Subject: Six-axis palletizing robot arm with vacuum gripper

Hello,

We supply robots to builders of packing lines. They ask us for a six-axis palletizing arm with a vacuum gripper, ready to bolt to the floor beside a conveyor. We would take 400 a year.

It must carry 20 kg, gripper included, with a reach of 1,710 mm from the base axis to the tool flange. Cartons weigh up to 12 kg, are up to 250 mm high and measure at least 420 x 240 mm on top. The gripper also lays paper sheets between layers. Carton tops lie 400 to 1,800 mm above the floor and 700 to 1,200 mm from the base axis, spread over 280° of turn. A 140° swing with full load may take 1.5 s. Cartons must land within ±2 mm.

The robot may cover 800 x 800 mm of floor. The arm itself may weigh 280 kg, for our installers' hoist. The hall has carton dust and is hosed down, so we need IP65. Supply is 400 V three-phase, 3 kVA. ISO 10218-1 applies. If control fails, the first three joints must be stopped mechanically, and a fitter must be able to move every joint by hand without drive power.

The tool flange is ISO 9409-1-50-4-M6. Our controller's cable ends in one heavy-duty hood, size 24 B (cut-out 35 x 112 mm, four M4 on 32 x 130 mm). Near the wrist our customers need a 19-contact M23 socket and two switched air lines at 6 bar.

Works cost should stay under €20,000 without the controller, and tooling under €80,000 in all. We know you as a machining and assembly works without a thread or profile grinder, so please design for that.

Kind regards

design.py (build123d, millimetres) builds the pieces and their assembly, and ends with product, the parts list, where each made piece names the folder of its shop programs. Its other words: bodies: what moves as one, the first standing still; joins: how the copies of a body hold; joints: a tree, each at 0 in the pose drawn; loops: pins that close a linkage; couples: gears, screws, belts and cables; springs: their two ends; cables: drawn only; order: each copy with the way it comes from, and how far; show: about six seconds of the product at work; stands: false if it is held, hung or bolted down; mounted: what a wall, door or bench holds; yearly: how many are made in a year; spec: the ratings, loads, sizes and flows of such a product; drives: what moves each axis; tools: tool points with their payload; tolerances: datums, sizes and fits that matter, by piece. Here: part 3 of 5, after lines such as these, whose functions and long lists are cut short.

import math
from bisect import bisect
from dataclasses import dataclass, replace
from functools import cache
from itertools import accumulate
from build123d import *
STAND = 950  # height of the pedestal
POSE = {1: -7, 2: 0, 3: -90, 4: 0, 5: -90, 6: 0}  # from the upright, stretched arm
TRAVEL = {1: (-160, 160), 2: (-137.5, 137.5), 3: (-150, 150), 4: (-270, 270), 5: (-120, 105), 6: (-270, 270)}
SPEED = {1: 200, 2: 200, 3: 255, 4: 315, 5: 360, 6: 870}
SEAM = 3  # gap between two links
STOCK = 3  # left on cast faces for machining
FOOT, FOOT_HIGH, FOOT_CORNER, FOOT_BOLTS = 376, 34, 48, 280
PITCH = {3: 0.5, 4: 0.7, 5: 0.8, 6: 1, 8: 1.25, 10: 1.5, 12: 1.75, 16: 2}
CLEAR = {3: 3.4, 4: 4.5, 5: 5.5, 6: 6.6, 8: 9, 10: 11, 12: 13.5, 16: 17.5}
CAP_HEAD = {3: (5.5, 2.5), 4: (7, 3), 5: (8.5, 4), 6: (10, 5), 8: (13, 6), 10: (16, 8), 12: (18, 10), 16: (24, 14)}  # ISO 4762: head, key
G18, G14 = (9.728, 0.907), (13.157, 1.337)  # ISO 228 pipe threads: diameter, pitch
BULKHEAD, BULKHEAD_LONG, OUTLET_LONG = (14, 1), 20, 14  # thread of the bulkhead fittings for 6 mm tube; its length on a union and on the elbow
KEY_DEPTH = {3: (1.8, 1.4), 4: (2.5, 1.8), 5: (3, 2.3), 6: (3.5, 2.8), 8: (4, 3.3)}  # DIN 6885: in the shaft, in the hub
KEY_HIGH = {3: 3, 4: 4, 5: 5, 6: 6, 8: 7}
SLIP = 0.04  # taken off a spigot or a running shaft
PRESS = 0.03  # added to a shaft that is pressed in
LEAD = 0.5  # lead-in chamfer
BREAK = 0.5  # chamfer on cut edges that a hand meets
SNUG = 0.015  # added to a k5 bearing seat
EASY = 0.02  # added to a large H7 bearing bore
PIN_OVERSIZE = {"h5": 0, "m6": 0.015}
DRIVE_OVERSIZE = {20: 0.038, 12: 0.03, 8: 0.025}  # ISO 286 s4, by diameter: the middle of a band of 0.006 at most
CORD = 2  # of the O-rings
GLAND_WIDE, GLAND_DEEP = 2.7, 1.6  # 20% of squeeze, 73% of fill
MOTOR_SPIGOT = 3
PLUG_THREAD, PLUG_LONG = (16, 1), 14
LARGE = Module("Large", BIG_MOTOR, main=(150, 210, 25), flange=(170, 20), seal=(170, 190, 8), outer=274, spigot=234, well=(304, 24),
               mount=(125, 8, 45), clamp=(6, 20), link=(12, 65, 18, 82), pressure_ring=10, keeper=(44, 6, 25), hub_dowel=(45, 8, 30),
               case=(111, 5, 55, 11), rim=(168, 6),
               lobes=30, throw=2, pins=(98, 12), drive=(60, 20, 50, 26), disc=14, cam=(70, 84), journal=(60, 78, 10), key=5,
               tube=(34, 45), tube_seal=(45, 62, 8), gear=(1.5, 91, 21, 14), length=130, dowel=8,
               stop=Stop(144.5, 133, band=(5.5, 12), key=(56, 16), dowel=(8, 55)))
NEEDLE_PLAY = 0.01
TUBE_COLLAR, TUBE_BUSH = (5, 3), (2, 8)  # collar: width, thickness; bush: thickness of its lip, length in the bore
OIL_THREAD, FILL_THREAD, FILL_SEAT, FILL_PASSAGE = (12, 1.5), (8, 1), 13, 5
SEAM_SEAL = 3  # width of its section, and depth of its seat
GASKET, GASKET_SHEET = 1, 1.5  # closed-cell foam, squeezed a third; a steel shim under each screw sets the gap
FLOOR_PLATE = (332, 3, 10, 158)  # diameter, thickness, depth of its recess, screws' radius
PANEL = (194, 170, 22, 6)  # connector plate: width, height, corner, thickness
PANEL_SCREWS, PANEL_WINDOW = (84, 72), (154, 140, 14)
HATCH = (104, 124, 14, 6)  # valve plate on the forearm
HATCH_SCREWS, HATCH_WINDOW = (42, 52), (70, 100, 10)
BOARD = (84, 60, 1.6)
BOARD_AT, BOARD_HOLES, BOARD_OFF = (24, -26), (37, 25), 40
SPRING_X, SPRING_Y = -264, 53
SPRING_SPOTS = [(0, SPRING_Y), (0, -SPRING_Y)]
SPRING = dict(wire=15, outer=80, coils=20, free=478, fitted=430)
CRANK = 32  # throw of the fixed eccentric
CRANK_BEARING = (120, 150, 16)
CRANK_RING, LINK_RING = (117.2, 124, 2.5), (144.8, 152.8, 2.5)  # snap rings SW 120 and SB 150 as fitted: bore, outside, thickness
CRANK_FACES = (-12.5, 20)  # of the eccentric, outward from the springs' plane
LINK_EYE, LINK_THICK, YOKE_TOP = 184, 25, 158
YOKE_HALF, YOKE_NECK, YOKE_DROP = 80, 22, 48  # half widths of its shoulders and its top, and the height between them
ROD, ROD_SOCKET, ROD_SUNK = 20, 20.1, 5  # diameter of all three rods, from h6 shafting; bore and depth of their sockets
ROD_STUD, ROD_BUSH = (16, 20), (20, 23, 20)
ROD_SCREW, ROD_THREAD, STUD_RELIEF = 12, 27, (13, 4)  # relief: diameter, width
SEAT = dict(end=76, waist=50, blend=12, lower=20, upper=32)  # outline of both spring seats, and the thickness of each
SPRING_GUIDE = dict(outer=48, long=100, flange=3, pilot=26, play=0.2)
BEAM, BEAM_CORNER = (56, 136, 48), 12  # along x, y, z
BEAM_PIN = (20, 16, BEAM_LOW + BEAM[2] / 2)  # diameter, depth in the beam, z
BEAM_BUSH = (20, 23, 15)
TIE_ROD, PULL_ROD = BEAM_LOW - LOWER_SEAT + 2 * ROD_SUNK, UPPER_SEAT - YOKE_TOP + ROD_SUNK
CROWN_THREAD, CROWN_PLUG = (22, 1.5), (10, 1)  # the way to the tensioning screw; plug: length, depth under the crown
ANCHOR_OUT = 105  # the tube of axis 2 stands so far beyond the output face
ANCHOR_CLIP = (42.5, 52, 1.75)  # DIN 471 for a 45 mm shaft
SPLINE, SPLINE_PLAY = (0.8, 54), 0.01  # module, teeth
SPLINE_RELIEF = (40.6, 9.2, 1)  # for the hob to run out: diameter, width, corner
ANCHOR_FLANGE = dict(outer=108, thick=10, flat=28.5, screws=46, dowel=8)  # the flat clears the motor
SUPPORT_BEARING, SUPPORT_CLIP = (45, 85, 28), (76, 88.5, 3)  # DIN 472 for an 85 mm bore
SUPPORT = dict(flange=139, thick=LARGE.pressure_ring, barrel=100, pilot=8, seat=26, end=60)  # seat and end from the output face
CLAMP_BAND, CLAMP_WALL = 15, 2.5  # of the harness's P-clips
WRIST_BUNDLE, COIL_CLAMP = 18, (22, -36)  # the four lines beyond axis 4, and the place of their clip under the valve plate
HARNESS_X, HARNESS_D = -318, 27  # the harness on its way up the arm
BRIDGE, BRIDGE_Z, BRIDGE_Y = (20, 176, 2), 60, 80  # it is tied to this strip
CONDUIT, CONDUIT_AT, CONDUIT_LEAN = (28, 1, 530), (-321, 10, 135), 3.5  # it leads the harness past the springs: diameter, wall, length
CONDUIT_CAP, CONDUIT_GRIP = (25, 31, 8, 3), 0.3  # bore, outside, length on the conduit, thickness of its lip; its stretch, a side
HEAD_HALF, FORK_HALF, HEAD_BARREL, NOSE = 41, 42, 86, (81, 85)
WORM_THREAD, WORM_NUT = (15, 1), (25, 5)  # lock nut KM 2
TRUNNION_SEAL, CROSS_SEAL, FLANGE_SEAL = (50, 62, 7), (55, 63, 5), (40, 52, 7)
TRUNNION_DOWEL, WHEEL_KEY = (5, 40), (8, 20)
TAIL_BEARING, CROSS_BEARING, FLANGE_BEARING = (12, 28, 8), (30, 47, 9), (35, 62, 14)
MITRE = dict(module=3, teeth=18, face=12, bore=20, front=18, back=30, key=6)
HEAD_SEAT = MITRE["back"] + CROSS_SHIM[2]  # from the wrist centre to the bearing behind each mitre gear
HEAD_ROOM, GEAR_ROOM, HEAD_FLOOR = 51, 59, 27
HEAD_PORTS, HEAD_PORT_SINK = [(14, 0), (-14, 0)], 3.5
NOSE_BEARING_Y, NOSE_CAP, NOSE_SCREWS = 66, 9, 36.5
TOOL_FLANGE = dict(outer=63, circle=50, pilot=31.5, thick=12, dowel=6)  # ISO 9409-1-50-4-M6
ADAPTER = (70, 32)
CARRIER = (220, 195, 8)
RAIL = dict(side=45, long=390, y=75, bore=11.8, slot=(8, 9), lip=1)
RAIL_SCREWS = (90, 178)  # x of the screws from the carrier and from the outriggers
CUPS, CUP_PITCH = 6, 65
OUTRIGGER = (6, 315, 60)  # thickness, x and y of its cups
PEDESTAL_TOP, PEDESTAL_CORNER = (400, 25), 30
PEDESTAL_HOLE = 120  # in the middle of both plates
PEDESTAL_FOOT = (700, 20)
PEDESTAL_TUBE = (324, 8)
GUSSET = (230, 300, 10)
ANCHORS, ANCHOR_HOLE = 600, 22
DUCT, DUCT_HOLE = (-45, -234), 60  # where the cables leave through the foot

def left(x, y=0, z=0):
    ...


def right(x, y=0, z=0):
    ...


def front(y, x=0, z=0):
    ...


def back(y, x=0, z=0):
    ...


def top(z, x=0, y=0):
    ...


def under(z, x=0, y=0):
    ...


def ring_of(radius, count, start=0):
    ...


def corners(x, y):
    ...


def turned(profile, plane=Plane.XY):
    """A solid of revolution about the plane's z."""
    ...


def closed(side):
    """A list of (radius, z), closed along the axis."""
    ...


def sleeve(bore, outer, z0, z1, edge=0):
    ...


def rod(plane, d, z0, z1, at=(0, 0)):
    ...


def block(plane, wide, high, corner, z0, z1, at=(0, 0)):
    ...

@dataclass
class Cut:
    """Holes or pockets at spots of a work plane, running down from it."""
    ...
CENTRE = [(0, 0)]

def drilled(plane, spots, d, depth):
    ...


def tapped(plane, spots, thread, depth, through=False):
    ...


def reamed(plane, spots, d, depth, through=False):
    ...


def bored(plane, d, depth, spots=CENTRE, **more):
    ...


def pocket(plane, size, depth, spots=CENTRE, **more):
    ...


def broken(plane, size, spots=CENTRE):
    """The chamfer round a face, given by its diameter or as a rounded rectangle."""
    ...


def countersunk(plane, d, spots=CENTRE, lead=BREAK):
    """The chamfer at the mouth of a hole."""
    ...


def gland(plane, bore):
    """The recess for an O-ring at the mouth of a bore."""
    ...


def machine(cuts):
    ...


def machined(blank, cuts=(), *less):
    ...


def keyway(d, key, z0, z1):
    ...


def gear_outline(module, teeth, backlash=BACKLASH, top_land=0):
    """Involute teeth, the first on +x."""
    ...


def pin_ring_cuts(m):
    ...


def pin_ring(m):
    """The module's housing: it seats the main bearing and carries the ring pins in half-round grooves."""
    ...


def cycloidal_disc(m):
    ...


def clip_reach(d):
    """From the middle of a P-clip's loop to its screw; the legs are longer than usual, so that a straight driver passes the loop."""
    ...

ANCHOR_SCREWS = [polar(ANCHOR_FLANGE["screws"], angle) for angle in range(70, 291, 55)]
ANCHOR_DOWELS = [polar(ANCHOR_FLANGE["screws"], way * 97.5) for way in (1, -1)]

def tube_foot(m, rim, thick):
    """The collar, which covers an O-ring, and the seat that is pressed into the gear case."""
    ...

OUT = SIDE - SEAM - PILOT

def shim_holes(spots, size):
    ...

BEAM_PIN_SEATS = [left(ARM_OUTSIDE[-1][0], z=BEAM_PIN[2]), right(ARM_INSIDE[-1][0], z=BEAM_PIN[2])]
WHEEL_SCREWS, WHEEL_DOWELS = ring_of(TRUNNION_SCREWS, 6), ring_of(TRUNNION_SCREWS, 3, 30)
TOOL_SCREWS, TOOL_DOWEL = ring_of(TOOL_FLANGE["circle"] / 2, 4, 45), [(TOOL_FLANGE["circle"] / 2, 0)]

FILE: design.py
def nose_cap_profile():
    spigot, seat, low, high = (FLANGE_BEARING[1] - SLIP) / 2, FLANGE_SEAL[1] / 2, NOSE_BEARING_Y + FLANGE_BEARING[2], NOSE[1] + NOSE_CAP
    return [(spigot - 4, low), (spigot, low, 0.3), (spigot, NOSE[1]), (NOSE[0] / 2, NOSE[1]), (NOSE[0] / 2, high, LEAD), (seat, high, LEAD),
            (seat, high - FLANGE_SEAL[2]), (24, high - FLANGE_SEAL[2]), (24, low + 3)]


def nose_cap_cuts():
    return [drilled(top(NOSE[1] + NOSE_CAP), ring_of(NOSE_SCREWS, 6), CLEAR[4], NOSE_CAP)]


def make_nose_cap():
    # Its spigot is fitted at assembly to nip the outer rings; drawn at the nominal size
    return machined(turned(nose_cap_profile()), nose_cap_cuts())


def head_outside(stock=0):
    with BuildPart() as head:
        add(rod(right(0), HEAD_BARREL, -HEAD_HALF - stock, HEAD_HALF + stock))
        add(rod(front(0), NOSE[0], 0, NOSE[1] + stock))
    return head.part


def head_cuts():
    tail, side, nose = left(-HEAD_HALF), right(HEAD_HALF), front(NOSE[1])
    wall, rear = HEAD_HALF - HEAD_FLOOR, back(-HEAD_BARREL / 2)
    return [bored(side, HEAD_ROOM, HEAD_HALF + HEAD_FLOOR), bored(side, CROSS_SEAL[0], HEAD_HALF - HEAD_SEAT, cored=HEAD_ROOM, lead=LEAD),
            bored(right(-HEAD_FLOOR), TAIL_BEARING[1], wall, through=True, fit=True),
            *[Cut("back", right(MITRE["back"] - 0.5 - 11 * k), CENTRE, GEAR_ROOM, 12, cored=HEAD_ROOM) for k in range(3)],
            tapped(tail, WHEEL_SCREWS, 5, wall, through=True), reamed(tail, WHEEL_DOWELS, TRUNNION_DOWEL[0], wall - 3.5),
            bored(nose, GEAR_ROOM - 0.5, NOSE[1], cored=HEAD_ROOM - 3 * STOCK), bored(nose, FLANGE_BEARING[1], NOSE[1] - HEAD_SEAT, cored=GEAR_ROOM - 0.5, fit=True),
            gland(nose, FLANGE_BEARING[1]), tapped(nose, ring_of(NOSE_SCREWS, 6), 4, 9),
            bored(rear, FILL_SEAT, HEAD_PORT_SINK, HEAD_PORTS), tapped(rear.offset(-HEAD_PORT_SINK), HEAD_PORTS, FILL_THREAD, 15, through=True)]


def make_wrist_head():
    return machined(head_outside(), head_cuts())


# ---------------------------------------------------------------- Counterbalance
# Link and eccentric lie in a frame on axis 2 whose x points up the arm and whose z points outward.
CRANK_SPAN = [OUT - SPRING_X + z for z in CRANK_FACES]  # the eccentric's faces, from the output face of axis 2
RELIEF_SPAN = [SUPPORT["seat"] + SUPPORT_BEARING[2] + z for z in (0, SPLINE_RELIEF[1])]


def anchor_grooves():
    inner, outer = CRANK_SPAN
    return [(inner - ANCHOR_CLIP[2] - 0.15, inner - 0.05), (outer + 0.05, outer + ANCHOR_CLIP[2] + 0.15)]


def anchor_tube_profile():
    r, tip, low, high = LARGE.tube[1] / 2, SPLINE[0] * (SPLINE[1] / 2 + 1), SUPPORT["seat"] - 1, RELIEF_SPAN[0] + 1
    return [*tube_foot(LARGE, ANCHOR_FLANGE["outer"] / 2, ANCHOR_FLANGE["thick"]), (r, low - 1), (r + SNUG / 2, low), (r + SNUG / 2, high), (tip, high + 1),
            (tip, ANCHOR_OUT, 1), (LARGE.tube[0] / 2, ANCHOR_OUT, 0.8)]


def anchor_flange_outline():
    with BuildSketch() as outline:
        Circle(ANCHOR_FLANGE["outer"] / 2)
        split(bisect_by=left(ANCHOR_FLANGE["flat"]))
        fillet(outline.vertices(), 3)
    return outline.sketch


def anchor_tube_cuts():
    face, thick = under(-LARGE.length - ANCHOR_FLANGE["thick"]), ANCHOR_FLANGE["thick"]
    return [drilled(face, ANCHOR_SCREWS, CLEAR[8], thick), reamed(face, ANCHOR_DOWELS, ANCHOR_FLANGE["dowel"], thick, through=True)]

def make_anchor_tube():
    """The cable tube of axis 2, which also holds the eccentric still against 500 N m, by a spline in front and a dowelled flange behind.

    The springs' 19.3 kN bend it to 130 MPa, and put 24 kN on the support bearing and 5 kN on the seat in the gear case."""
    start = RELIEF_SPAN[1] - SPLINE_RELIEF[2] - 1
    with BuildPart() as tube:
        extrude(Pos(0, 0, start) * anchor_flange_outline(), start + LARGE.length + ANCHOR_FLANGE["thick"], dir=(0, 0, -1))
        extrude(Pos(0, 0, start) * Face(gear_outline(*SPLINE, SPLINE_PLAY, top_land=0.1)), ANCHOR_OUT - start, dir=(0, 0, 1))
        add(turned(anchor_tube_profile()), mode=Mode.INTERSECT)
        with BuildSketch(Plane.XZ), Locations((SPLINE_RELIEF[0] / 2, RELIEF_SPAN[0])):
            RectangleRounded(10, *SPLINE_RELIEF[1:], align=Align.MIN)
        revolve(axis=Axis.Z, mode=Mode.SUBTRACT)
        add([turned(sleeve(*ANCHOR_CLIP[:2], *span)) for span in anchor_grooves()], mode=Mode.SUBTRACT)
        machine(anchor_tube_cuts())
    return tube.part


SUPPORT_GROOVE = [SUPPORT["seat"] + SUPPORT_BEARING[2] + z for z in (0, SUPPORT_CLIP[2] + 0.15)]


def support_profile():
    floor, pilot, seat, bore = LARGE.link[2], (LARGE.link[3] - 2 * SLIP) / 2, (SUPPORT_BEARING[1] + EASY) / 2, SUPPORT_BEARING[1] / 2 - 6
    flange, barrel, face = SUPPORT["flange"] / 2, SUPPORT["barrel"] / 2, floor + SUPPORT["thick"]
    return [(bore, SUPPORT["pilot"]), (pilot, SUPPORT["pilot"], 1), (pilot, floor), (flange, floor, LEAD), (flange, face, LEAD), (barrel, face),
            (barrel, SUPPORT["end"], LEAD), (seat, SUPPORT["end"], LEAD), (seat, SUPPORT["seat"]), (bore, SUPPORT["seat"])]


def support_cuts():
    return [drilled(under(LARGE.link[2]), LARGE.link_spots, CLEAR[LARGE.link[0]], SUPPORT["thick"])]


def make_support_sleeve():
    """Under the upper arm's screws; its bearing hands the springs' pull back to the arm, close beside the eccentric."""
    return machined(turned(support_profile()), support_cuts(), rod(Plane.XY, SUPPORT_CLIP[1], *SUPPORT_GROOVE))


CRANK_GROOVE = [CRANK_BEARING[2] / 2 + z for z in (0, CRANK_RING[2] + 0.1)]
SPLINE_BORE = SPLINE[0] * (SPLINE[1] - 2)


def crank_profile():
    r, (low, high), shoulder = (CRANK_BEARING[0] + SNUG) / 2, CRANK_FACES, -CRANK_BEARING[2] / 2
    return closed([(r + 4, low, LEAD), (r + 4, shoulder), (r, shoulder), (r, high, LEAD)])


def crank_cuts():
    face, thick = top(CRANK_FACES[1]), CRANK_FACES[1] - CRANK_FACES[0]
    return [bored(face, SPLINE_BORE, thick, [(-CRANK, 0)], through=True), bored(face, 40, thick, [(28, 0)], through=True)]


def crank_spline():
    return Rot(0, 0, -90) * gear_outline(*SPLINE, 0, top_land=0.15)


def make_spring_eccentric():
    with BuildPart() as crank:
        add(turned(crank_profile()))
        add(turned(sleeve(*CRANK_RING[:2], *CRANK_GROOVE)), mode=Mode.SUBTRACT)
        machine(crank_cuts())
        extrude(Pos(-CRANK, 0) * Face(crank_spline()), LINK_THICK, both=True, mode=Mode.SUBTRACT)
    return crank.part


def link_outline():
    crown = YOKE_TOP - CRANK
    side = [(0, YOKE_HALF), (crown - YOKE_DROP, YOKE_HALF), (crown, YOKE_NECK)]
    with BuildSketch() as outline:
        Circle(LINK_EYE / 2)
        Polygon(*[(x, -y) for x, y in side], *side[::-1], align=None)
        fillet([v for v in outline.vertices() if abs(v.Y) > 1], 20)
    return outline.sketch


def link_cuts():
    face, yoke = top(LINK_THICK / 2), right(YOKE_TOP - CRANK)
    return [bored(face, CRANK_BEARING[1] - 6, LINK_THICK, through=True, cored=CRANK_BEARING[1] - 10),
            bored(face, CRANK_BEARING[1] + EASY, (LINK_THICK + CRANK_BEARING[2]) / 2, cored=CRANK_BEARING[1] - 6, lead=LEAD),  # centred on the springs' plane
            Cut("back", top(CRANK_BEARING[2] / 2 + LINK_RING[2] + 0.1), CENTRE, LINK_RING[1], LINK_RING[2] + 0.1, cored=65),
            tapped(yoke, CENTRE, ROD_STUD[0], ROD_STUD[1] + 3)]


def make_spring_link():
    with BuildPart() as link:
        extrude(link_outline(), LINK_THICK / 2, both=True)
        machine(link_cuts())
    return link.part


def make_balance_spring():
    """A compression spring with closed, ground ends, 44 mm clear of solid at the end of the range.

    Its corrected shear stress is 300 MPa with the arm upright, 505 with it level and 650 at the end of the range."""
    return turned(sleeve(SPRING["outer"] - 2 * SPRING["wire"], SPRING["outer"], 0, SPRING["fitted"]))


def spring_guide_profile():
    outer, long, flange, pilot, play = SPRING_GUIDE.values()
    bore, pilot, foot = (ROD + play) / 2, (pilot - play) / 2, 0.5 - ROD_SUNK
    return [(bore, foot, LEAD), (pilot, foot, LEAD), (pilot, 0), (SEAT["end"] / 2, 0), (SEAT["end"] / 2, flange), (outer / 2, flange),
            (outer / 2, long - 15), (outer / 2 - 4, long), (bore, long, LEAD)]


def make_spring_guide():
    """The spring clamps its flange on the seat; its nose keeps the spring straight, and its bore slides on the tie rod."""
    return turned(spring_guide_profile())


def seat_outline():
    with BuildSketch() as outline:
        with Locations(*SPRING_SPOTS):
            Circle(SEAT["end"] / 2)
        Rectangle(SEAT["waist"], 2 * SPRING_Y)
        fillet([v for v in outline.vertices() if abs(v.Y) < SPRING_Y - 1], SEAT["blend"])
    return outline.sketch


def spring_seat(thick, cuts):
    """Its face toward the springs is z = 0."""
    with BuildPart() as seat:
        extrude(seat_outline(), thick, dir=(0, 0, -1))
        machine(cuts)
    return seat.part


def lower_seat_cuts():
    return [drilled(top(0), SPRING_SPOTS, CLEAR[ROD_SCREW], SEAT["lower"]), bored(top(0), SPRING_GUIDE["pilot"], ROD_SUNK, SPRING_SPOTS, lead=LEAD),
            bored(top(0), ROD_BUSH[1], SEAT["lower"], through=True, lead=LEAD)]


def make_lower_spring_seat():
    return spring_seat(SEAT["lower"], lower_seat_cuts())


def upper_seat_cuts():
    return [drilled(top(0), SPRING_SPOTS, ROD + 1, SEAT["upper"]), bored(top(0), SPRING_GUIDE["pilot"], ROD_SUNK, SPRING_SPOTS, lead=LEAD),
            drilled(top(0), CENTRE, CLEAR[ROD_SCREW], SEAT["upper"]), bored(top(0), ROD_SOCKET, ROD_SUNK, lead=1)]


def make_upper_spring_seat():
    return spring_seat(SEAT["upper"], upper_seat_cuts())


def tie_rod_cuts():
    return [tapped(end, CENTRE, ROD_SCREW, ROD_THREAD) for end in (under(0), top(TIE_ROD))]


def make_tie_rod():
    return machined(rod(Plane.XY, ROD, 0, TIE_ROD), tie_rod_cuts())


def pull_rod_profile():
    stud, neck = ROD_STUD[0] / 2, STUD_RELIEF[0] / 2
    return closed([(stud, -ROD_STUD[1], 1.2), (stud, -STUD_RELIEF[1]), (neck, -STUD_RELIEF[1]), (neck, 0), (ROD / 2, 0), (ROD / 2, PULL_ROD)])


def pull_rod_cuts():
    return [tapped(top(PULL_ROD), CENTRE, ROD_SCREW, ROD_THREAD), drilled(right(ROD / 2, z=PULL_ROD - 60), CENTRE, 6, ROD)]


def make_pull_rod():
    """A bar through its cross hole draws its shoulder tight on the link."""
    return machined(turned(pull_rod_profile()), pull_rod_cuts())


def beam_cuts():
    x, _, z = BEAM
    return [drilled(under(0), SPRING_SPOTS, CLEAR[ROD_SCREW], z), bored(under(0), ROD_SOCKET, ROD_SUNK, SPRING_SPOTS, lead=LEAD),
            drilled(under(0), CENTRE, CAP_HEAD[ROD_SCREW][0] + 2, z),
            *[bored(side, BEAM_BUSH[1], BEAM_PIN[1], lead=LEAD) for side in (left(-x / 2, z=z / 2), right(x / 2, z=z / 2))]]


def make_spring_beam():
    return machined(block(Plane.XY, *BEAM[:2], BEAM_CORNER, 0, BEAM[2]), beam_cuts())


def beam_pin_profile(seat):
    """Pressed into the arm, where the springs' pull also keeps it; the beam's bush rocks on its nose."""
    long, r = abs(seat.origin.X - SPRING_X) - BEAM[0] / 2 + BEAM_PIN[1] - 0.3, BEAM_PIN[0] / 2
    return closed([(r - SLIP / 2, -long, 1), (r - SLIP / 2, BEAM_PIN[1] - long), (r + PRESS / 2, BEAM_PIN[1] + 1 - long), (r + PRESS / 2, 0, LEAD)])


def beam_pin_cuts():
    return [tapped(top(0), CENTRE, 8, 14)]  # for the puller


def make_outer_beam_pin():
    return machined(turned(beam_pin_profile(BEAM_PIN_SEATS[0])), beam_pin_cuts())


def make_inner_beam_pin():
    return machined(turned(beam_pin_profile(BEAM_PIN_SEATS[1])), beam_pin_cuts())


# ---------------------------------------------------------------- Plates and board
def floor_plate_cuts():
    return [drilled(top(FLOOR_PLATE[1]), ring_of(FLOOR_PLATE[3], 6), CLEAR[5], FLOOR_PLATE[1])]


def make_floor_plate():
    return machined(rod(Plane.XY, FLOOR_PLATE[0], 0, FLOOR_PLATE[1]), floor_plate_cuts())


SOCKET_X = -54
# Heavy-duty connector, size 24 B: cut-out 35 x 112, screws on 32 x 130.
MAIN_SOCKET = dict(at=(SOCKET_X, 0), window=(35, 112, 3), screws=(16, 65), flange=(43, 140, 4), collar=(38, 119, 4))
MAIN_SCREWS = [(MAIN_SOCKET["at"][0] + x, y) for x, y in corners(*MAIN_SOCKET["screws"])]
MAIN_MODULES, SLOT_PITCH, MODULE_GAP = (2, 1, 1, 1, 1), 14.7, 0.5  # slots that each module takes in the frame, from the bottom
EARTH_BLOCK = (24, 9)  # a terminal of four ways at each end of the frame
HOOD, HOOD_TOP, HOOD_ENTRY = (44, 125, 7), 98, 58  # the high pattern, which modules need; its top and its gland from the plate
MAIN_CABLE, GLAND_LONG = 25, 31  # the controller's cable, and its M32 gland
M20, M16, M10 = (20, 1.5), (16, 1), (10, 0.75)  # panel threads
M23, USER_SOCKET, USER_PLUG = (23, 1), 22, (8, 40)  # coupling thread; the socket's height; the plug's length on it and beyond it
PANEL_PARTS = {"User socket": (M20, [(58, 52)]), "Service socket": (M16, [(-12, 52), (20, 52)]), "Bulkhead union": (BULKHEAD, [(-14, 16), (12, 16)]),
               "Muffler": (G18, [(62, 16)]), "Brake selector": (M10, [(4, -26)]), "Release button": (M16, [(44, -26)])}
BOARD_SPOTS = [(BOARD_AT[0] + x, BOARD_AT[1] + y) for x, y in corners(*BOARD_HOLES)]
VALVE_PORTS = [(x, y) for x in (-17, 17) for y in (8, 28)]
VALVE_SCREWS = [(x, y) for x in (-17, 17) for y in (-3.5, 39.5)]
VALVE_RING, VALVE_SUPPLY = 11, (3, -28)  # bore of the O-ring round each outlet; y and z of the supply port
HATCH_SOCKET = [(-15, -32)]
HATCH_POST = [(COIL_CLAMP[0], COIL_CLAMP[1] + clip_reach(WRIST_BUNDLE))]


def connector_plate_cuts():
    face, thick = top(PANEL[3]), PANEL[3]
    return [drilled(face, corners(*PANEL_SCREWS), CLEAR[5], thick), pocket(face, MAIN_SOCKET["window"], thick, [MAIN_SOCKET["at"]], through=True),
            tapped(face, MAIN_SCREWS, 4, thick, through=True), tapped(face, BOARD_SPOTS, 3, thick, through=True),
            *[tapped(face, spots, thread, thick, through=True) for thread, spots in PANEL_PARTS.values()]]


def make_connector_plate():
    return machined(block(Plane.XY, *PANEL[:3], 0, PANEL[3]), connector_plate_cuts())


def frame_gasket(size, window, spots):
    return machined(block(Plane.XY, *size[:3], 0, GASKET_SHEET), [pocket(top(GASKET_SHEET), window, GASKET_SHEET), shim_holes(spots, 5)])


def make_floor_gasket():
    return machined(turned(sleeve(FLOOR_PLATE[0] - 40, FLOOR_PLATE[0], 0, GASKET_SHEET)), [shim_holes(ring_of(FLOOR_PLATE[3], 6), 5)])


def make_connector_gasket():
    return frame_gasket(PANEL, PANEL_WINDOW, corners(*PANEL_SCREWS))


def make_valve_plate_gasket():
    return frame_gasket(HATCH, HATCH_WINDOW, corners(*HATCH_SCREWS))


def valve_plate_cuts():
    face, thick = top(HATCH[3]), HATCH[3]
    return [drilled(face, corners(*HATCH_SCREWS), CLEAR[5], thick), drilled(face, VALVE_SCREWS, CLEAR[3], thick),
            *[tapped(face, spots, thread, thick, through=True) for spots, thread in ((VALVE_PORTS, G18), (HATCH_SOCKET, M20), (HATCH_POST, 6))]]


def make_valve_plate():
    return machined(block(Plane.XY, *HATCH[:3], 0, HATCH[3]), valve_plate_cuts())


def make_brake_board():
    return machined(block(Plane.XY, *BOARD[:2], 0, 0, BOARD[2]), [drilled(top(BOARD[2]), corners(*BOARD_HOLES), 3.2, BOARD[2])])


# ---------------------------------------------------------------- Gripper
def adapter_profile():
    pilot = (TOOL_FLANGE["pilot"] - SLIP) / 2  # ISO 9409-1-50-4-M6
    return [(10, -ADAPTER[1]), (ADAPTER[0] / 2, -ADAPTER[1], LEAD), (ADAPTER[0] / 2, 0, 3), (pilot, 0), (pilot, 5, LEAD), (10, 5)]


def adapter_cuts():
    return [drilled(top(0), TOOL_SCREWS, CLEAR[6], ADAPTER[1]), reamed(top(0), TOOL_DOWEL, TOOL_FLANGE["dowel"], 6)]


def make_gripper_adapter():
    return machined(turned(adapter_profile()), adapter_cuts())


EJECTOR_AT, EJECTOR_SCREWS = (72, 0), [(72, 36), (72, -36)]


def carrier_cuts():
    face, thick = top(CARRIER[2]), CARRIER[2]
    return [drilled(face, TOOL_SCREWS + corners(RAIL_SCREWS[0], RAIL["y"]), CLEAR[6], thick), tapped(face, EJECTOR_SCREWS, 4, thick, through=True)]


def make_gripper_plate():
    return machined(block(Plane.XY, *CARRIER[:2], 10, 0, CARRIER[2]), carrier_cuts())


def rail_section():
    """A square profile with a slot in two opposite sides; its bore is the vacuum channel."""
    with BuildSketch() as section:
        RectangleRounded(RAIL["side"], RAIL["side"], 3)
        for way in (1, -1):
            with Locations((way * RAIL["side"] / 2, 0)):
                Rectangle(8, RAIL["slot"][0], mode=Mode.SUBTRACT)
            with Locations((way * (RAIL["side"] / 2 - RAIL["slot"][1] + 2), 0)):
                RectangleRounded(8, 20, 2, mode=Mode.SUBTRACT)
        fillet([v for v in section.vertices() if math.isclose(abs(v.Y), RAIL["slot"][0] / 2)], RAIL["lip"])
        Circle(RAIL["bore"] / 2, mode=Mode.SUBTRACT)
    return section.sketch


CUP_SPOTS = [((k - (CUPS - 1) / 2) * CUP_PITCH, 0) for k in range(CUPS)]


def rail_cuts():
    half, end = RAIL["side"] / 2, RAIL["long"] / 2
    return [tapped(under(-half), CUP_SPOTS, G14, 15), tapped(top(half), [(way * x, 0) for x in RAIL_SCREWS for way in (1, -1)], 6, 12),
            *[tapped(face, CENTRE, G14, 12, through=True) for face in (left(-end), right(end))]]


def make_vacuum_rail():
    with BuildPart() as rail:
        extrude(Plane.YZ * rail_section(), RAIL["long"] / 2, both=True)
        chamfer([edge for end in rail.faces().filter_by(Plane.YZ) for edge in end.outer_wire().edges()], BREAK)
        machine(rail_cuts())
    return rail.part


OUTRIGGER_CUPS = [(OUTRIGGER[1], way * OUTRIGGER[2]) for way in (1, -1)]


def outrigger_outline():
    root, (_, tip, y) = RAIL_SCREWS[1], OUTRIGGER
    side = [(root - 16, RAIL["y"] + 20), (root + 24, RAIL["y"] + 20), (tip + 18, y + 16), (tip + 18, y - 16), (root + 40, y - 30)]
    with BuildSketch() as outline:
        Polygon(*[(x, -y) for x, y in side], *side[::-1], align=None)
        fillet(outline.vertices(), 10)
    return outline.sketch


def outrigger_cuts():
    face, thick = top(OUTRIGGER[0]), OUTRIGGER[0]
    return [drilled(face, [(RAIL_SCREWS[1], way * RAIL["y"]) for way in (1, -1)], CLEAR[6], thick), tapped(face, OUTRIGGER_CUPS, M16, thick, through=True)]


def make_outrigger():
    """Carries the cups that lift the paper interlayers."""
    with BuildPart() as plate:
        extrude(outrigger_outline(), OUTRIGGER[0])
        machine(outrigger_cuts())
    return plate.part


# ---------------------------------------------------------------- Pedestal
ROBOT_SPOTS = corners(FOOT_BOLTS / 2, FOOT_BOLTS / 2)
ANCHOR_SPOTS = corners(ANCHORS / 2, ANCHORS / 2) + ring_of(ANCHORS / 2, 4)


def pedestal_plate(size, cuts):
    side, thick = size
    return machined(block(Plane.XY, side, side, PEDESTAL_CORNER, 0, thick), cuts)


def pedestal_edges(size):
    side, thick = size
    return [broken(face, (side, side, PEDESTAL_CORNER)) for face in (top(thick), under(0))]


def pedestal_top_cuts():
    face, thick = top(PEDESTAL_TOP[1]), PEDESTAL_TOP[1]
    return [drilled(face, CENTRE, PEDESTAL_HOLE, thick), tapped(face, ROBOT_SPOTS, 16, thick, through=True)]


def pedestal_top_edges():
    return pedestal_edges(PEDESTAL_TOP) + [countersunk(face, 16, ROBOT_SPOTS) for face in (top(PEDESTAL_TOP[1]), under(0))]


def make_pedestal_top():
    return pedestal_plate(PEDESTAL_TOP, pedestal_top_cuts() + pedestal_top_edges())


def pedestal_foot_cuts():
    face, thick = top(PEDESTAL_FOOT[1]), PEDESTAL_FOOT[1]
    return [drilled(face, CENTRE, PEDESTAL_HOLE, thick), drilled(face, [DUCT], DUCT_HOLE, thick), drilled(face, ANCHOR_SPOTS, ANCHOR_HOLE, thick)]


def pedestal_foot_edges():
    thick = PEDESTAL_FOOT[1]
    return [*pedestal_edges(PEDESTAL_FOOT), countersunk(top(thick), ANCHOR_HOLE, ANCHOR_SPOTS),
            *[countersunk(face, DUCT_HOLE) for face in (top(thick, *DUCT), under(0, *DUCT))]]


def make_pedestal_foot():
    return pedestal_plate(PEDESTAL_FOOT, pedestal_foot_cuts() + pedestal_foot_edges())


COLUMN_SPAN = (PEDESTAL_FOOT[1], STAND - PEDESTAL_TOP[1])


def make_pedestal_column():
    return turned(sleeve(PEDESTAL_TUBE[0] - 2 * PEDESTAL_TUBE[1], PEDESTAL_TUBE[0], *COLUMN_SPAN))


def gusset_outline():
    wide, high, _ = GUSSET
    with BuildSketch() as outline:
        Polygon((15, 0), (wide, 0), (wide, 20), (20, high), (0, high), (0, 15), align=None)
    return outline.sketch


def make_pedestal_gusset():
    with BuildPart() as gusset:
        extrude(gusset_outline(), GUSSET[2])
    return gusset.part


# ---------------------------------------------------------------- Bought parts
def hexagon(flats, z0, z1):
    with BuildPart() as prism:
        with BuildSketch(top(z0)):
            RegularPolygon(flats / 2, 6, major_radius=False)
        extrude(amount=z1 - z0)
    return prism.part


def united(*solids):
    with BuildPart() as whole:
        for solid in solids:
            add(solid)
    return whole.part


def cap_screw(size, length):
    head, key = CAP_HEAD[size]
    side = [(size / 2, -length, size / 10), (size / 2, 0), (head / 2, 0), (head / 2, size, size / 10)]
    return machined(turned(closed(side)), (), hexagon(key, 0.45 * size, size))


def button_screw(size, length):
    head, high = 1.75 * size, 0.55 * size  # ISO 7380
    side = [(size / 2, -length, size / 10), (size / 2, 0), (head / 2, 0), (head / 2, 0.15 * high), (0.45 * head, 0.4 * high), (0.24 * head, high)]
    return machined(turned(closed(side)), (), hexagon(CAP_HEAD[size][1] - 1, 0.4 * high, high))


def set_screw(size, length):
    return machined(turned(sleeve(0, size, -length, 0, size / 8)), (), hexagon(size / 2, -length / 2, 0))


def circlip(size):
    return machined(turned(sleeve(*size[:2], 0, size[2])), (), keyway(size[1], 4, 0, size[2]))


def parallel_key(size, length, form="A"):
    """Form A has round ends, form B square ones."""
    return block(right(0), length - 0.05, size, size / 2 - 0.001 if form == "A" else 0, 0, KEY_HIGH[size])


def lock_nut():
    outer, high = WORM_NUT
    slots = [Rot(0, 0, 90 * k) * block(Plane.XY, 4, 4, 0, -high, 0, (outer / 2, 0)) for k in range(4)]
    return machined(turned([(WORM_THREAD[0] / 2, -high), (outer / 2, -high), (outer / 2, 0, 2), (WORM_THREAD[0] / 2, 0)]), (), slots)


def bearing_ring(size, inner):
    bore, outer, wide = size
    pitch, half, middle = (bore + outer) / 4, min((outer - bore) / 8, wide / 4), wide / 2
    edge, gap = (bore / 2, -0.4) if inner else (outer / 2, 0.4)
    track = [(pitch + gap, wide), (pitch + gap, middle + half - gap), (pitch + half - 0.05 * inner, middle), (pitch + gap, middle - half + gap), (pitch + gap, 0)]
    if inner:
        track[1], track[3] = (track[1][0], track[1][1] - 0.05), (track[3][0], track[3][1] + 0.05)
    return turned([(edge, 0, 0.3), (edge, wide, 0.3), *track])


def needle_profiles(bore, outer, wide):
    """A drawn cup with two lips, and its cage of needles as one ring."""
    lip, track, rim = bore / 2 + 0.5, outer / 2 - 0.5, (outer + PRESS) / 2
    cup = [(lip, 0), (rim, 0, 0.3), (rim, wide, 0.3), (lip, wide), (lip, wide - 0.6), (track, wide - 0.6), (track, 0.6), (lip, 0.6)]
    return cup, sleeve(bore + SLIP, 2 * track - SLIP, 0.65, wide - 0.65)


def lip_seal(size):
    """The air side is z = 0."""
    r, room, wide = size[0] / 2, (size[1] - size[0]) / 2, size[2]
    section = [(0.93, 0), (1, 0.1), (1, 0.9), (0.93, 1), (0.74, 1), (0.74, 0.28), (0.36, 0.28), (0.36, 0.92), (0.2, 0.92), (0, 0.72), (0.2, 0.28), (0.2, 0)]
    return turned([(r + a * room, b * wide) for a, b in section])


def face_seal(well):
    """It sits in the mouth of a module's well, and its lip runs on the link."""
    r = well / 2 + 2
    return turned([(r - SEAM_SEAL, -SEAM_SEAL), (r, -SEAM_SEAL), (r, 0), (r - 1.8, 0), (r, SEAM), (r - 0.8, SEAM), (r - SEAM_SEAL, 0)])


def cable_tie():
    """Closed round the harness, whose middle is the origin, and round the bridge on +x."""
    with BuildPart() as tie:
        for band, mode in ((1.5, Mode.ADD), (0, Mode.SUBTRACT)):
            with BuildSketch():
                Circle(HARNESS_D / 2 + band)
                Rectangle(HARNESS_D / 2 + BRIDGE[2] + band, HARNESS_D + 2 * band, align=(Align.MIN, Align.CENTER))
            extrude(amount=3.8, both=True, mode=mode)
    return tie.part


def p_clip(d):
    """Its legs lie on z = 0 round the screw, and its loop runs along y."""
    loop = front(0, clip_reach(d), d / 2 + CLAMP_WALL)
    band = united(rod(loop, d + 2 * CLAMP_WALL - 0.1, -CLAMP_BAND / 2, CLAMP_BAND / 2),
                  block(Plane.XY, clip_reach(d) + 7, CLAMP_BAND, 0, 0, 2, ((clip_reach(d) - 7) / 2, 0)))
    return machined(band, [drilled(top(2), CENTRE, CLEAR[6], 2)], rod(loop, d, -CLAMP_BAND, CLAMP_BAND))


def mouth_bush(hole, bore):
    (lip, long), r = TUBE_BUSH, (hole + 2 * PRESS) / 2
    return turned([(bore / 2, -long, 0.3), (r, -long, 0.3), (r, 0), (r + 2, 0), (r + 2, lip, LEAD), (bore / 2, lip, 1.5)])


def conduit_cap():
    (bore, outer, long, lip), r = CONDUIT_CAP, CONDUIT[0] / 2 - CONDUIT_GRIP
    return turned([(r, -long, 0.3), (outer / 2, -long), (outer / 2, lip, LEAD), (bore / 2, lip, 1.5), (bore / 2, 0), (r, 0)])


def crown_plug():
    return machined(turned(sleeve(0, CROWN_THREAD[0], -CROWN_PLUG[0], 0, 0.8)), (), hexagon(10, -5, 0))


def user_plug():
    r, long = M23[0] / 2, USER_PLUG[1]
    return turned([(r, -USER_PLUG[0]), (13.5, -USER_PLUG[0], LEAD), (13.5, 10, LEAD), (12.5, 10), (12.5, long - 10), (6, long), (0, long), (0, 0), (r, 0)])


def ring_terminal():
    return united(turned(sleeve(5.3, 10, 0, 1)), block(Plane.XY, 8, 4, 0, 0, 1, (-8, 0)), block(Plane.XY, 8, 4.5, 0, 0, 4.5, (-12, 0)))


def o_ring(bore):
    with BuildPart() as ring:
        Torus((bore + CORD) / 2, CORD / 2)
    return ring.part


def motor_stator(motor):
    flange, long = motor.lengths[:2]
    with BuildPart() as stator:
        with BuildSketch():
            RectangleRounded(motor.square, motor.square, 7)
        extrude(amount=-flange)
        with BuildSketch(top(-flange)):
            Rectangle(motor.square, motor.square)
            relief = motor.square - 2 * motor.spots[0][0] + CAP_HEAD[motor.screw[0]][0] + 1
            with Locations(*corners(motor.square / 2, motor.square / 2)):
                RectangleRounded(relief, relief, 4, mode=Mode.SUBTRACT)
        extrude(amount=-long)
        add(turned(sleeve(0, motor.spigot - SLIP, -1, MOTOR_SPIGOT, 0.3)))
        add(turned(closed([(r + 0.4 if r > motor.shaft[0] / 2 else r + 0.03, z + gap) for (r, z), gap in zip(rotor_side(motor), (-1, -0.1, -0.1, 0.1, 0.1, 0))])),
            mode=Mode.SUBTRACT)
        machine([drilled(top(0), motor.spots, CLEAR[motor.screw[0]], flange)])
    return stator.part


def rotor_side(motor):
    shaft, (d, long), middle = motor.shaft[0] / 2, motor.rotor, -motor.lengths[0] - motor.lengths[1] / 2
    return [(shaft, 12 - sum(motor.lengths)), (shaft, middle - long / 2), (d / 2, middle - long / 2), (d / 2, middle + long / 2),
            (shaft, middle + long / 2), (shaft, motor.shaft[1])]


def motor_rotor(motor):
    d, long, key = motor.shaft
    return united(turned(closed(rotor_side(motor))), Pos(d / 2 - KEY_DEPTH[key][0], 0, long - 9) * parallel_key(key, 16))


def motor_brake(motor):
    return turned(sleeve(motor.shaft[0] + 0.2, motor.square - 8, -sum(motor.lengths[:3]), -sum(motor.lengths[:2]), 1))


def motor_resolver(motor):
    low, high = -sum(motor.lengths), -sum(motor.lengths[:3])
    case = united(block(Plane.XY, motor.square * 0.6, motor.square / 2, 8, low, high), rod(motor.socket, PLUG_THREAD[0], -1, 6))
    return machined(case, [bored(top(high), motor.shaft[0] + 0.2, high - low - 11)])


def motor_plug():
    return turned([(PLUG_THREAD[0] / 2, 0), (10.5, 0), (10.5, 9), (6.5, PLUG_LONG), (0, PLUG_LONG), (0, 7), (PLUG_THREAD[0] / 2, 7)])


def screw_plug(thread, flats, long=9):
    return united(hexagon(flats, 0, 5), rod(Plane.XY, thread[0], -long, 0))


def socket_plug():
    return machined(panel_part(FILL_THREAD, 8, [(6, 0), (6, 3, 0.3)]), (), hexagon(4, -1, 3))


def drain_valve():
    return united(screw_plug(OIL_THREAD, 17), turned(closed([(4, 5), (4, 12), (5, 12), (3.5, 17)])))


def eye_bolt():
    with BuildPart() as eye:
        add(turned(closed([(6, -20.5, LEAD), (6, 0), (15, 0), (15, 4), (9, 10)])))
        with Locations((0, 0, 26)):
            Torus(21, 6, rotation=(90, 0, 90))
        add(turned(sleeve(12, 40, -3, 0)), mode=Mode.SUBTRACT)
    return eye.part


def panel_part(thread, long, side, bore=0):
    """A round fitting whose shoulder is z = 0 and whose thread points to -z."""
    outline = [(thread[0] / 2, -long), (thread[0] / 2, 0), *side]
    return turned([(bore / 2, -long), *outline, (bore / 2, side[-1][1])])


def push_in_fitting(thread, long):
    return machined(united(panel_part(thread, long, [(6, 0), (6, 15), (4.5, 15), (4.5, 17), (6, 17), (6, 19)]), hexagon(round(thread[0]) + 3, 0, 7)),
                    [drilled(top(19), CENTRE, 4.5, 19 + long), bored(top(19), 6, 12)])


def user_cap():
    r = M23[0] / 2
    return turned([(r, -USER_PLUG[0]), (13.5, -USER_PLUG[0], LEAD), (13.5, 2, LEAD), (0, 2), (0, 0), (r, 0)])


def inner_socket(long):
    """The push-in end of a bulkhead fitting, behind the wall."""
    return bored(under(-long), 6, 12)


def bulkhead_union():
    return machined(push_in_fitting(BULKHEAD, BULKHEAD_LONG), [inner_socket(BULKHEAD_LONG)])


def main_socket():
    """Its frame, modules and earth terminals stand through the plate."""
    wide, high, corner = MAIN_SOCKET["window"]
    edges = [(slot - sum(MAIN_MODULES) / 2) * SLOT_PITCH for slot in (0, *accumulate(MAIN_MODULES))]
    modules = [block(Plane.XY, wide - 1, b - a - MODULE_GAP, 0, -14, 0, (0, (a + b) / 2)) for a, b in zip(edges, edges[1:])]
    earths = [block(Plane.XY, *EARTH_BLOCK, 0, -14, 0, (0, end * (edges[-1] + high / 2) / 2)) for end in (1, -1)]
    case = united(block(Plane.XY, *MAIN_SOCKET["flange"], 0, 4), block(Plane.XY, *MAIN_SOCKET["collar"], 0, 26),
                  block(Plane.XY, wide - 1, high - 1, corner, -8, 0), *modules, *earths, rod(right(0, z=19), 6, -23, 23))
    return machined(case, [drilled(top(4), corners(*MAIN_SOCKET["screws"]), CLEAR[4], 4)])


def main_plug():
    """The hood of the controller cable; its lever latches on the socket's pins."""
    wide, high, corner = MAIN_SOCKET["collar"]
    with BuildPart() as hood:
        add(block(Plane.XY, *HOOD, 22.05, HOOD_TOP))
        fillet(hood.edges().group_by(Axis.Z)[-1], 6)
        add(turned(closed([(19, -4), (19, 13), (17, 13), (17, 27), (14, GLAND_LONG)]), back(-HOOD[1] / 2, z=HOOD_ENTRY)))
        add(block(Plane.XY, wide + 0.2, high + 0.2, corner, 20, 26), mode=Mode.SUBTRACT)
        for side in (left(-22), right(22)):
            add(block(side, 26, 16, 5, -2.5, 1.5, (25, 0)))
        add(rod(right(0, z=19), 6.1, -25, 25), mode=Mode.SUBTRACT)
        add(block(right(0), 10, 5.2, 0, -25, 25, (14, 0)), mode=Mode.SUBTRACT)
    return hood.part


def standoff(size, flats, long, stud):
    return machined(united(hexagon(flats, 0, long), rod(Plane.XY, size, -stud, 0)), [tapped(top(long), CENTRE, size, size + 6)])


def valve():
    """Its outlets lie in its mounting face, each in a recess for an O-ring."""
    case = united(block(Plane.XY, 22, 50, 2, VALVE_SUPPLY[1], 0, (0, 18)), block(Plane.XY, 18, 24, 2, -48, VALVE_SUPPLY[1], (0, 26)))
    outlets = [cut for _, y in VALVE_PORTS[:2] for cut in (bored(top(0, y=y), VALVE_RING + 2 * CORD, GLAND_DEEP), bored(top(0, y=y), 5, 8))]
    return machined(case, [*outlets, tapped(top(0), [(0, y) for _, y in VALVE_SCREWS[:2]], 3, 8), tapped(under(VALVE_SUPPLY[1], y=VALVE_SUPPLY[0]), CENTRE, G18, 8)])


def ejector():
    case = united(block(Plane.XY, 30, 56, 3, 0, 32), block(Plane.XY, 30, 84, 3, 0, 5), rod(right(0, z=18), 18, 0, 48))
    return machined(case, [drilled(top(5), [(0, y) for _, y in EJECTOR_SCREWS], CLEAR[4], 5)])


def bellows_cup(thread, d, stem):
    r = d / 2
    folds = [(0.45, 0), (0.9, 0.25), (0.55, 0.5), (1, 0.95), (0.94, 0.95), (0.42, 0.52), (0.74, 0.25), (0.3, 0.08)]
    return turned([(2.5, -9), (thread[0] / 2, -9), (thread[0] / 2, 0), (10, 0), (10, 6), (7, 6), (7, stem),
                   *[(a * r, stem + b * r) for a, b in folds], (2.5, stem + 0.08 * r)])


CLIP_HIGH, SPOUT, VALVE_SPOUT = 13, (9, 20), 14  # spout: height, length
STUD = 5.5  # length of a G1/8 fitting's thread


def branch_fitting(thread, long, spout, high=16):
    """A stud with a push-in socket for 6 mm tube on its +y side."""
    case, mouth = united(panel_part(thread, long, [(8, 0), (8, high, 1)]), rod(front(0, z=SPOUT[0]), 11, 0, spout)), front(spout, z=SPOUT[0])
    return machined(case, [bored(under(-long), 4.5, long + SPOUT[0] + 3), bored(mouth, 4, spout), bored(mouth, 6, 10)])


def elbow_fitting():
    return machined(branch_fitting(BULKHEAD, OUTLET_LONG, SPOUT[1]), [inner_socket(OUTLET_LONG)])


TEE_HIGH = 24


def run_tee():
    return machined(branch_fitting(G18, STUD, VALVE_SPOUT, TEE_HIGH), [bored(top(TEE_HIGH), 4.5, TEE_HIGH), bored(top(TEE_HIGH), 6, 10)])


def line_clip():
    return machined(panel_part((4,), 7, [(6, 0), (6, CLIP_HIGH + 6, 2)]), [drilled(front(6, z=CLIP_HIGH), CENTRE, 6.4, 12)])


# ---------------------------------------------------------------- Parts list
PIECES, SHAPES, PLACES, BODIES, JOINS = {}, {}, {}, {"base": []}, []
ORANGE, GREY, STEEL, ALUMINIUM = "#f5a01a paint", "#8b8f90 paint", "steel", "aluminium"
CAST, BAR, ALLOY, CASE_STEEL = "aluminium A356", "aluminium 6061-T6", "alloy steel 42CrMo4", "case-hardening steel 16MnCr5"


def made(maker, material, finish):
    folder = maker.__name__.removeprefix("make_")
    name = folder.replace("_", " ").capitalize()
    PIECES[name], SHAPES[name] = {"folder": folder, "material": material, "finish": finish}, maker
    return name


def bought(name, article, shape, *sizes, **more):
    PIECES[name], SHAPES[name] = {"bought": article, **more}, lambda: shape(*sizes)
    return name


def male(thread, start, end):
    return [{"male": True, "d": thread[0], "pitch": thread[1], "from": [0, 0, start], "to": [0, 0, end]}]


def female(thread, start, end, y=0):
    return [{"male": False, "d": thread[0], "pitch": thread[1], "from": [0, y, start], "to": [0, y, end]}]


def put(name, body_name, place, spots=CENTRE):
    """Places copies of a piece at spots of a frame, and gives their names."""
    names = []
    for spot in spots:
        PLACES.setdefault(name, []).append(place * Pos(*spot))
        names.append(f"{name}-{len(PLACES[name])}")
    BODIES.setdefault(body_name, []).extend(names)
    return names


def join(some, others, how):
    JOINS.extend([one, others[k % len(others)], how] for k, one in enumerate(some))
    return some


def at(frame, z, x=0):
    return frame * Pos(x, 0, z)


def over(frame, z, x=0):
    """The same place, turned to face the other way."""
    return frame * under(z, x).location


def way(frame, direction=(0, 0, 1)):
    return [round(v, 6) for v in (frame * Pos(*direction)).position - frame.position]


def point(frame, *place):
    return [round(v, 3) for v in (frame * Pos(*place)).position]


def step(names, frame, travel, direction=(0, 0, 1), **more):
    """One step of assembly: the copies come in along the frame's z, or from its other side if travel is negative."""
    return {"put": names, "from": way(frame, tuple(v * math.copysign(1, travel) for v in direction)), "travel": abs(travel), **more}


def screw(size, length):
    """Class 12.9, set with thread lock, which also seals the threads that end in oil."""
    return bought(f"Screw M{size}x{length}", f"ISO4762 M{size}x{length}", cap_screw, size, length)

def dowel(d, length, name="Dowel", fit="m6"):
    article = f"hardened dowel pin ISO 8734 {d} x {length}" if fit == "m6" else f"hardened and ground pin {d} x {length}, tolerance {fit}"
    oversize = DRIVE_OVERSIZE[d] if fit == "s4" else PIN_OVERSIZE[fit]
    return bought(f"{name} {d}x{length}", article, turned, sleeve(0, d + oversize, 0, length, 0.4), material="hardened steel")


def pull_dowel(d, length):
    # The thread for the puller, in its outer end, isn't drawn
    return bought(f"Pull dowel {d}x{length}", f"hardened dowel pin ISO 8735 {d} x {length}", turned, sleeve(0, d + PIN_OVERSIZE["m6"], -length, 0, 0.4),
                  material="hardened steel")


def key(size, length, form="A"):
    return bought(f"Key {size}x{length}", f"parallel key {form} {size} x {KEY_HIGH[size]} x {length}", parallel_key, size, length, form, material="steel C45")


def key_pair(name, link, frame, z, d, size):
    """Steps that lay two keys into opposite sides of a shaft."""
    return [step(put(name, link, at(side, z, d / 2 - KEY_DEPTH[size][0])), side, 10, (1, 0, 0)) for side in (frame, frame * Rot(0, 0, 180))]


def shim(size):
    return bought("Shim {}x{}".format(*size), "shim ring DIN 988 {} x {} x {}".format(*size), turned, sleeve(size[0] + 0.1, size[1], 0, size[2]), material="steel")


def post(name, size, flats, long, stud):
    thread = (size, PITCH[size])
    return bought(name, f"hexagon standoff M{size}x{long}, male and female", standoff, size, flats, long, stud, material="brass",
                  threads=male(thread, 0, -stud) + female(thread, long, long - size - 6))


def harness_clamp(d, long, stud, link, frame):
    """Steps that set a P-clip on a post."""
    clip = bought(f"Harness clamp {d}", f"long-legged P-clip for a bundle of {d} mm, rubber-lined steel, M6", p_clip, d, material="steel", finish="zinc steel", grams=d)
    return [step(put(post(f"Clamp post {long}", 6, 10, long, stud), link, frame), frame, 20), step(put(clip, link, at(frame, long)), frame, 20),
            step(put(screw(6, 12), link, at(frame, long + 2)), frame, 40)]


def tube_bush(m, bore, link, mouth, tube):
    """It keeps the harness off the edge of a tube's mouth."""
    bush = bought(f"Tube bush {m.tube[0]}", f"split cable bush for a {m.tube[0]} mm hole, bore {bore}", mouth_bush, m.tube[0], bore, material="TPU", finish="black plastic")
    return step(join(put(bush, link, mouth), tube, "press"), mouth, 15)


def seal(size):
    # Lip and rim are drawn at their fitted sizes, without the rubber's oversize
    return bought("Shaft seal {}x{}x{}".format(*size), "rotary shaft seal {} x {} x {}, type A, fkm".format(*size), lip_seal, size,
                  material="rubber FKM", finish="black rubber")


def sealing_ring(bore, link, frame, floor):
    """An O-ring in the gland that rises from that height of the frame."""
    # O-rings and foam gaskets are drawn unsqueezed, and so reach into what squeezes them
    return put(bought(f"O-ring {bore}x{CORD}", f"ORING {bore}x{CORD}", o_ring, bore, material="rubber NBR"), link, at(frame, floor + GLAND_DEEP / 2))


def gasket_steps(sheet, link, frame, size, spots, travel):
    return [step(put(made(sheet, "foam", "black rubber"), link, frame), frame, travel), step(put(shim((size, 2 * size, GASKET)), link, frame, spots), frame, travel)]


def oil_plug(name="Oil plug", kind="screw plug DIN 910"):
    return bought(name, f"{kind} M12x1.5, with sealing ring", screw_plug, OIL_THREAD, 17, material="brass", finish="nickel", threads=male(OIL_THREAD, 0, -9))


def oil_fittings(axis):
    """What closes each port of a gear case. Each drain takes a hose; that of axis 1 lies toward the connector plate."""
    if axis > 2:
        return [oil_plug()]
    drain = bought("Drain valve", "oil drain valve M12x1.5, with hose nipple and sealing ring", drain_valve, material="brass", finish="nickel", threads=male(OIL_THREAD, 0, -9))
    return [oil_plug(), drain, oil_plug()] if axis == 1 else [drain, oil_plug("Oil window", "oil sight glass"), oil_plug()]


def fill_plug():
    return bought("Fill plug", "screw plug DIN908 M8x1, steel, hexagon socket 4, with sealing ring", socket_plug, material="steel", finish="zinc steel",
                  threads=male(FILL_THREAD, 0, -8))


def cam_bearing(m):
    size = (*m.cam, m.disc)
    return bought("Needle bearing {}x{}x{}".format(*size), "needle roller bearing with outer ring {} x {} x {}, {} kN".format(*size, CAM_RATING[m.name]), turned,
                  sleeve(size[0] + NEEDLE_PLAY, size[1] + PRESS, 0, size[2], 0.3), material="bearing steel", finish="ground steel")


SEALED = ", 2RS C3, greased for life"


def bearing(kind, size, place, outer_body, inner_body, rating, more=""):
    label, article = "{} {}x{}x{}".format(kind.capitalize(), *size), "{} {} x {} x {}, {} kN".format(kind, *size, rating) + more
    return [put(bought(f"{label} {ring} ring", article, bearing_ring, size, ring == "inner", material="bearing steel", finish="ground steel"), on, place)[0]
            for ring, on in (("outer", outer_body), ("inner", inner_body))]


JOINTS, COUPLES, DRIVES, PLUGS = [], [], [], {}


def hinge(name, on, moves, frame, **more):
    JOINTS.append({"name": name, "type": "hinge", "on": on, "moves": moves, "at": point(frame, 0, 0, 0), "axis": way(frame), **more})


def main_axis(axis, on, moves, frame):
    hinge(f"axis {axis}", on, moves, frame, range=[end - POSE[axis] for end in TRAVEL[axis]])


def servo(axis, motor, frame, housing, turning, phase, torque):
    """A motor on its seat: its parts, its O-ring, its screws and its plug."""
    article, label = f"brushless servo motor {motor.square} mm, 400 V, {motor.rating}", f"{motor.name} motor"
    socket = {"male": True, "d": PLUG_THREAD[0], "pitch": PLUG_THREAD[1], "from": list(motor.socket.origin), "to": list(motor.socket.offset(6).origin)}
    kinds = [("stator", motor_stator, "black paint", {}), ("rotor", motor_rotor, STEEL, {}), ("brake", motor_brake, "zinc steel", {}),
             ("resolver", motor_resolver, "black paint", {"threads": [socket]})]
    parts = [put(bought(f"{label} {part}", article, shape, motor, material="steel", finish=finish, grams=grams, **more),
                 turning if part == "rotor" else housing, frame * Rot(0, 0, phase * (part == "rotor")))[0]
             for (part, shape, finish, more), grams in zip(kinds, motor.grams)]
    ring = sealing_ring(motor.spigot, housing, frame, 0)
    screws = put(screw(*motor.screw), housing, over(frame, -motor.lengths[0]), motor.spots)
    plug = put(bought("Motor plug", "keyed hybrid plug M16 for power, brake and resolver, 630 V 20 A", motor_plug, material="brass", finish="nickel",
                      grams=25, threads=female(PLUG_THREAD, 0, 7)), housing, frame * motor.socket.location)
    PLUGS[axis] = (housing, at(frame * motor.socket.location, PLUG_LONG))
    DRIVES.append({"joint": f"axis {axis}", "by": parts[:2], "rated": torque[0], "peak": torque[1], "speed": SPEED[axis], "brake": True,
                   **({"with": "axis 5"} if axis == 6 else {})})
    return parts, ring, [step(screws, frame, -sum(motor.lengths)), step(plug, frame * motor.socket.location, 8)]


def cycloidal_set(m):
    """The names of a matched pin ring and its discs; the ring's seats and holes are finished to order."""
    article = f"a matched cycloidal reducer component set, ratio {m.lobes}, pin circle {2 * m.pins[0]}"
    threads = [{"male": False, "d": cut.size, "pitch": cut.pitch, "from": point(cut.plane.location, *spot, 0), "to": point(cut.plane.location, *spot, -cut.depth)}
               for cut in pin_ring_cuts(m) if cut.kind == "tap" for spot in cut.spots]
    return (bought(f"{m.name} pin ring", f"pin ring of {article}, grooves induction-hardened and ground", pin_ring, m, material=ALLOY, finish=STEEL, threads=threads),
            bought(f"{m.name} cycloidal disc", f"disc of {article}, hardened to 60 HRC and profile-ground", cycloidal_disc, m,
                   material="bearing steel 100Cr6", finish="ground steel"))
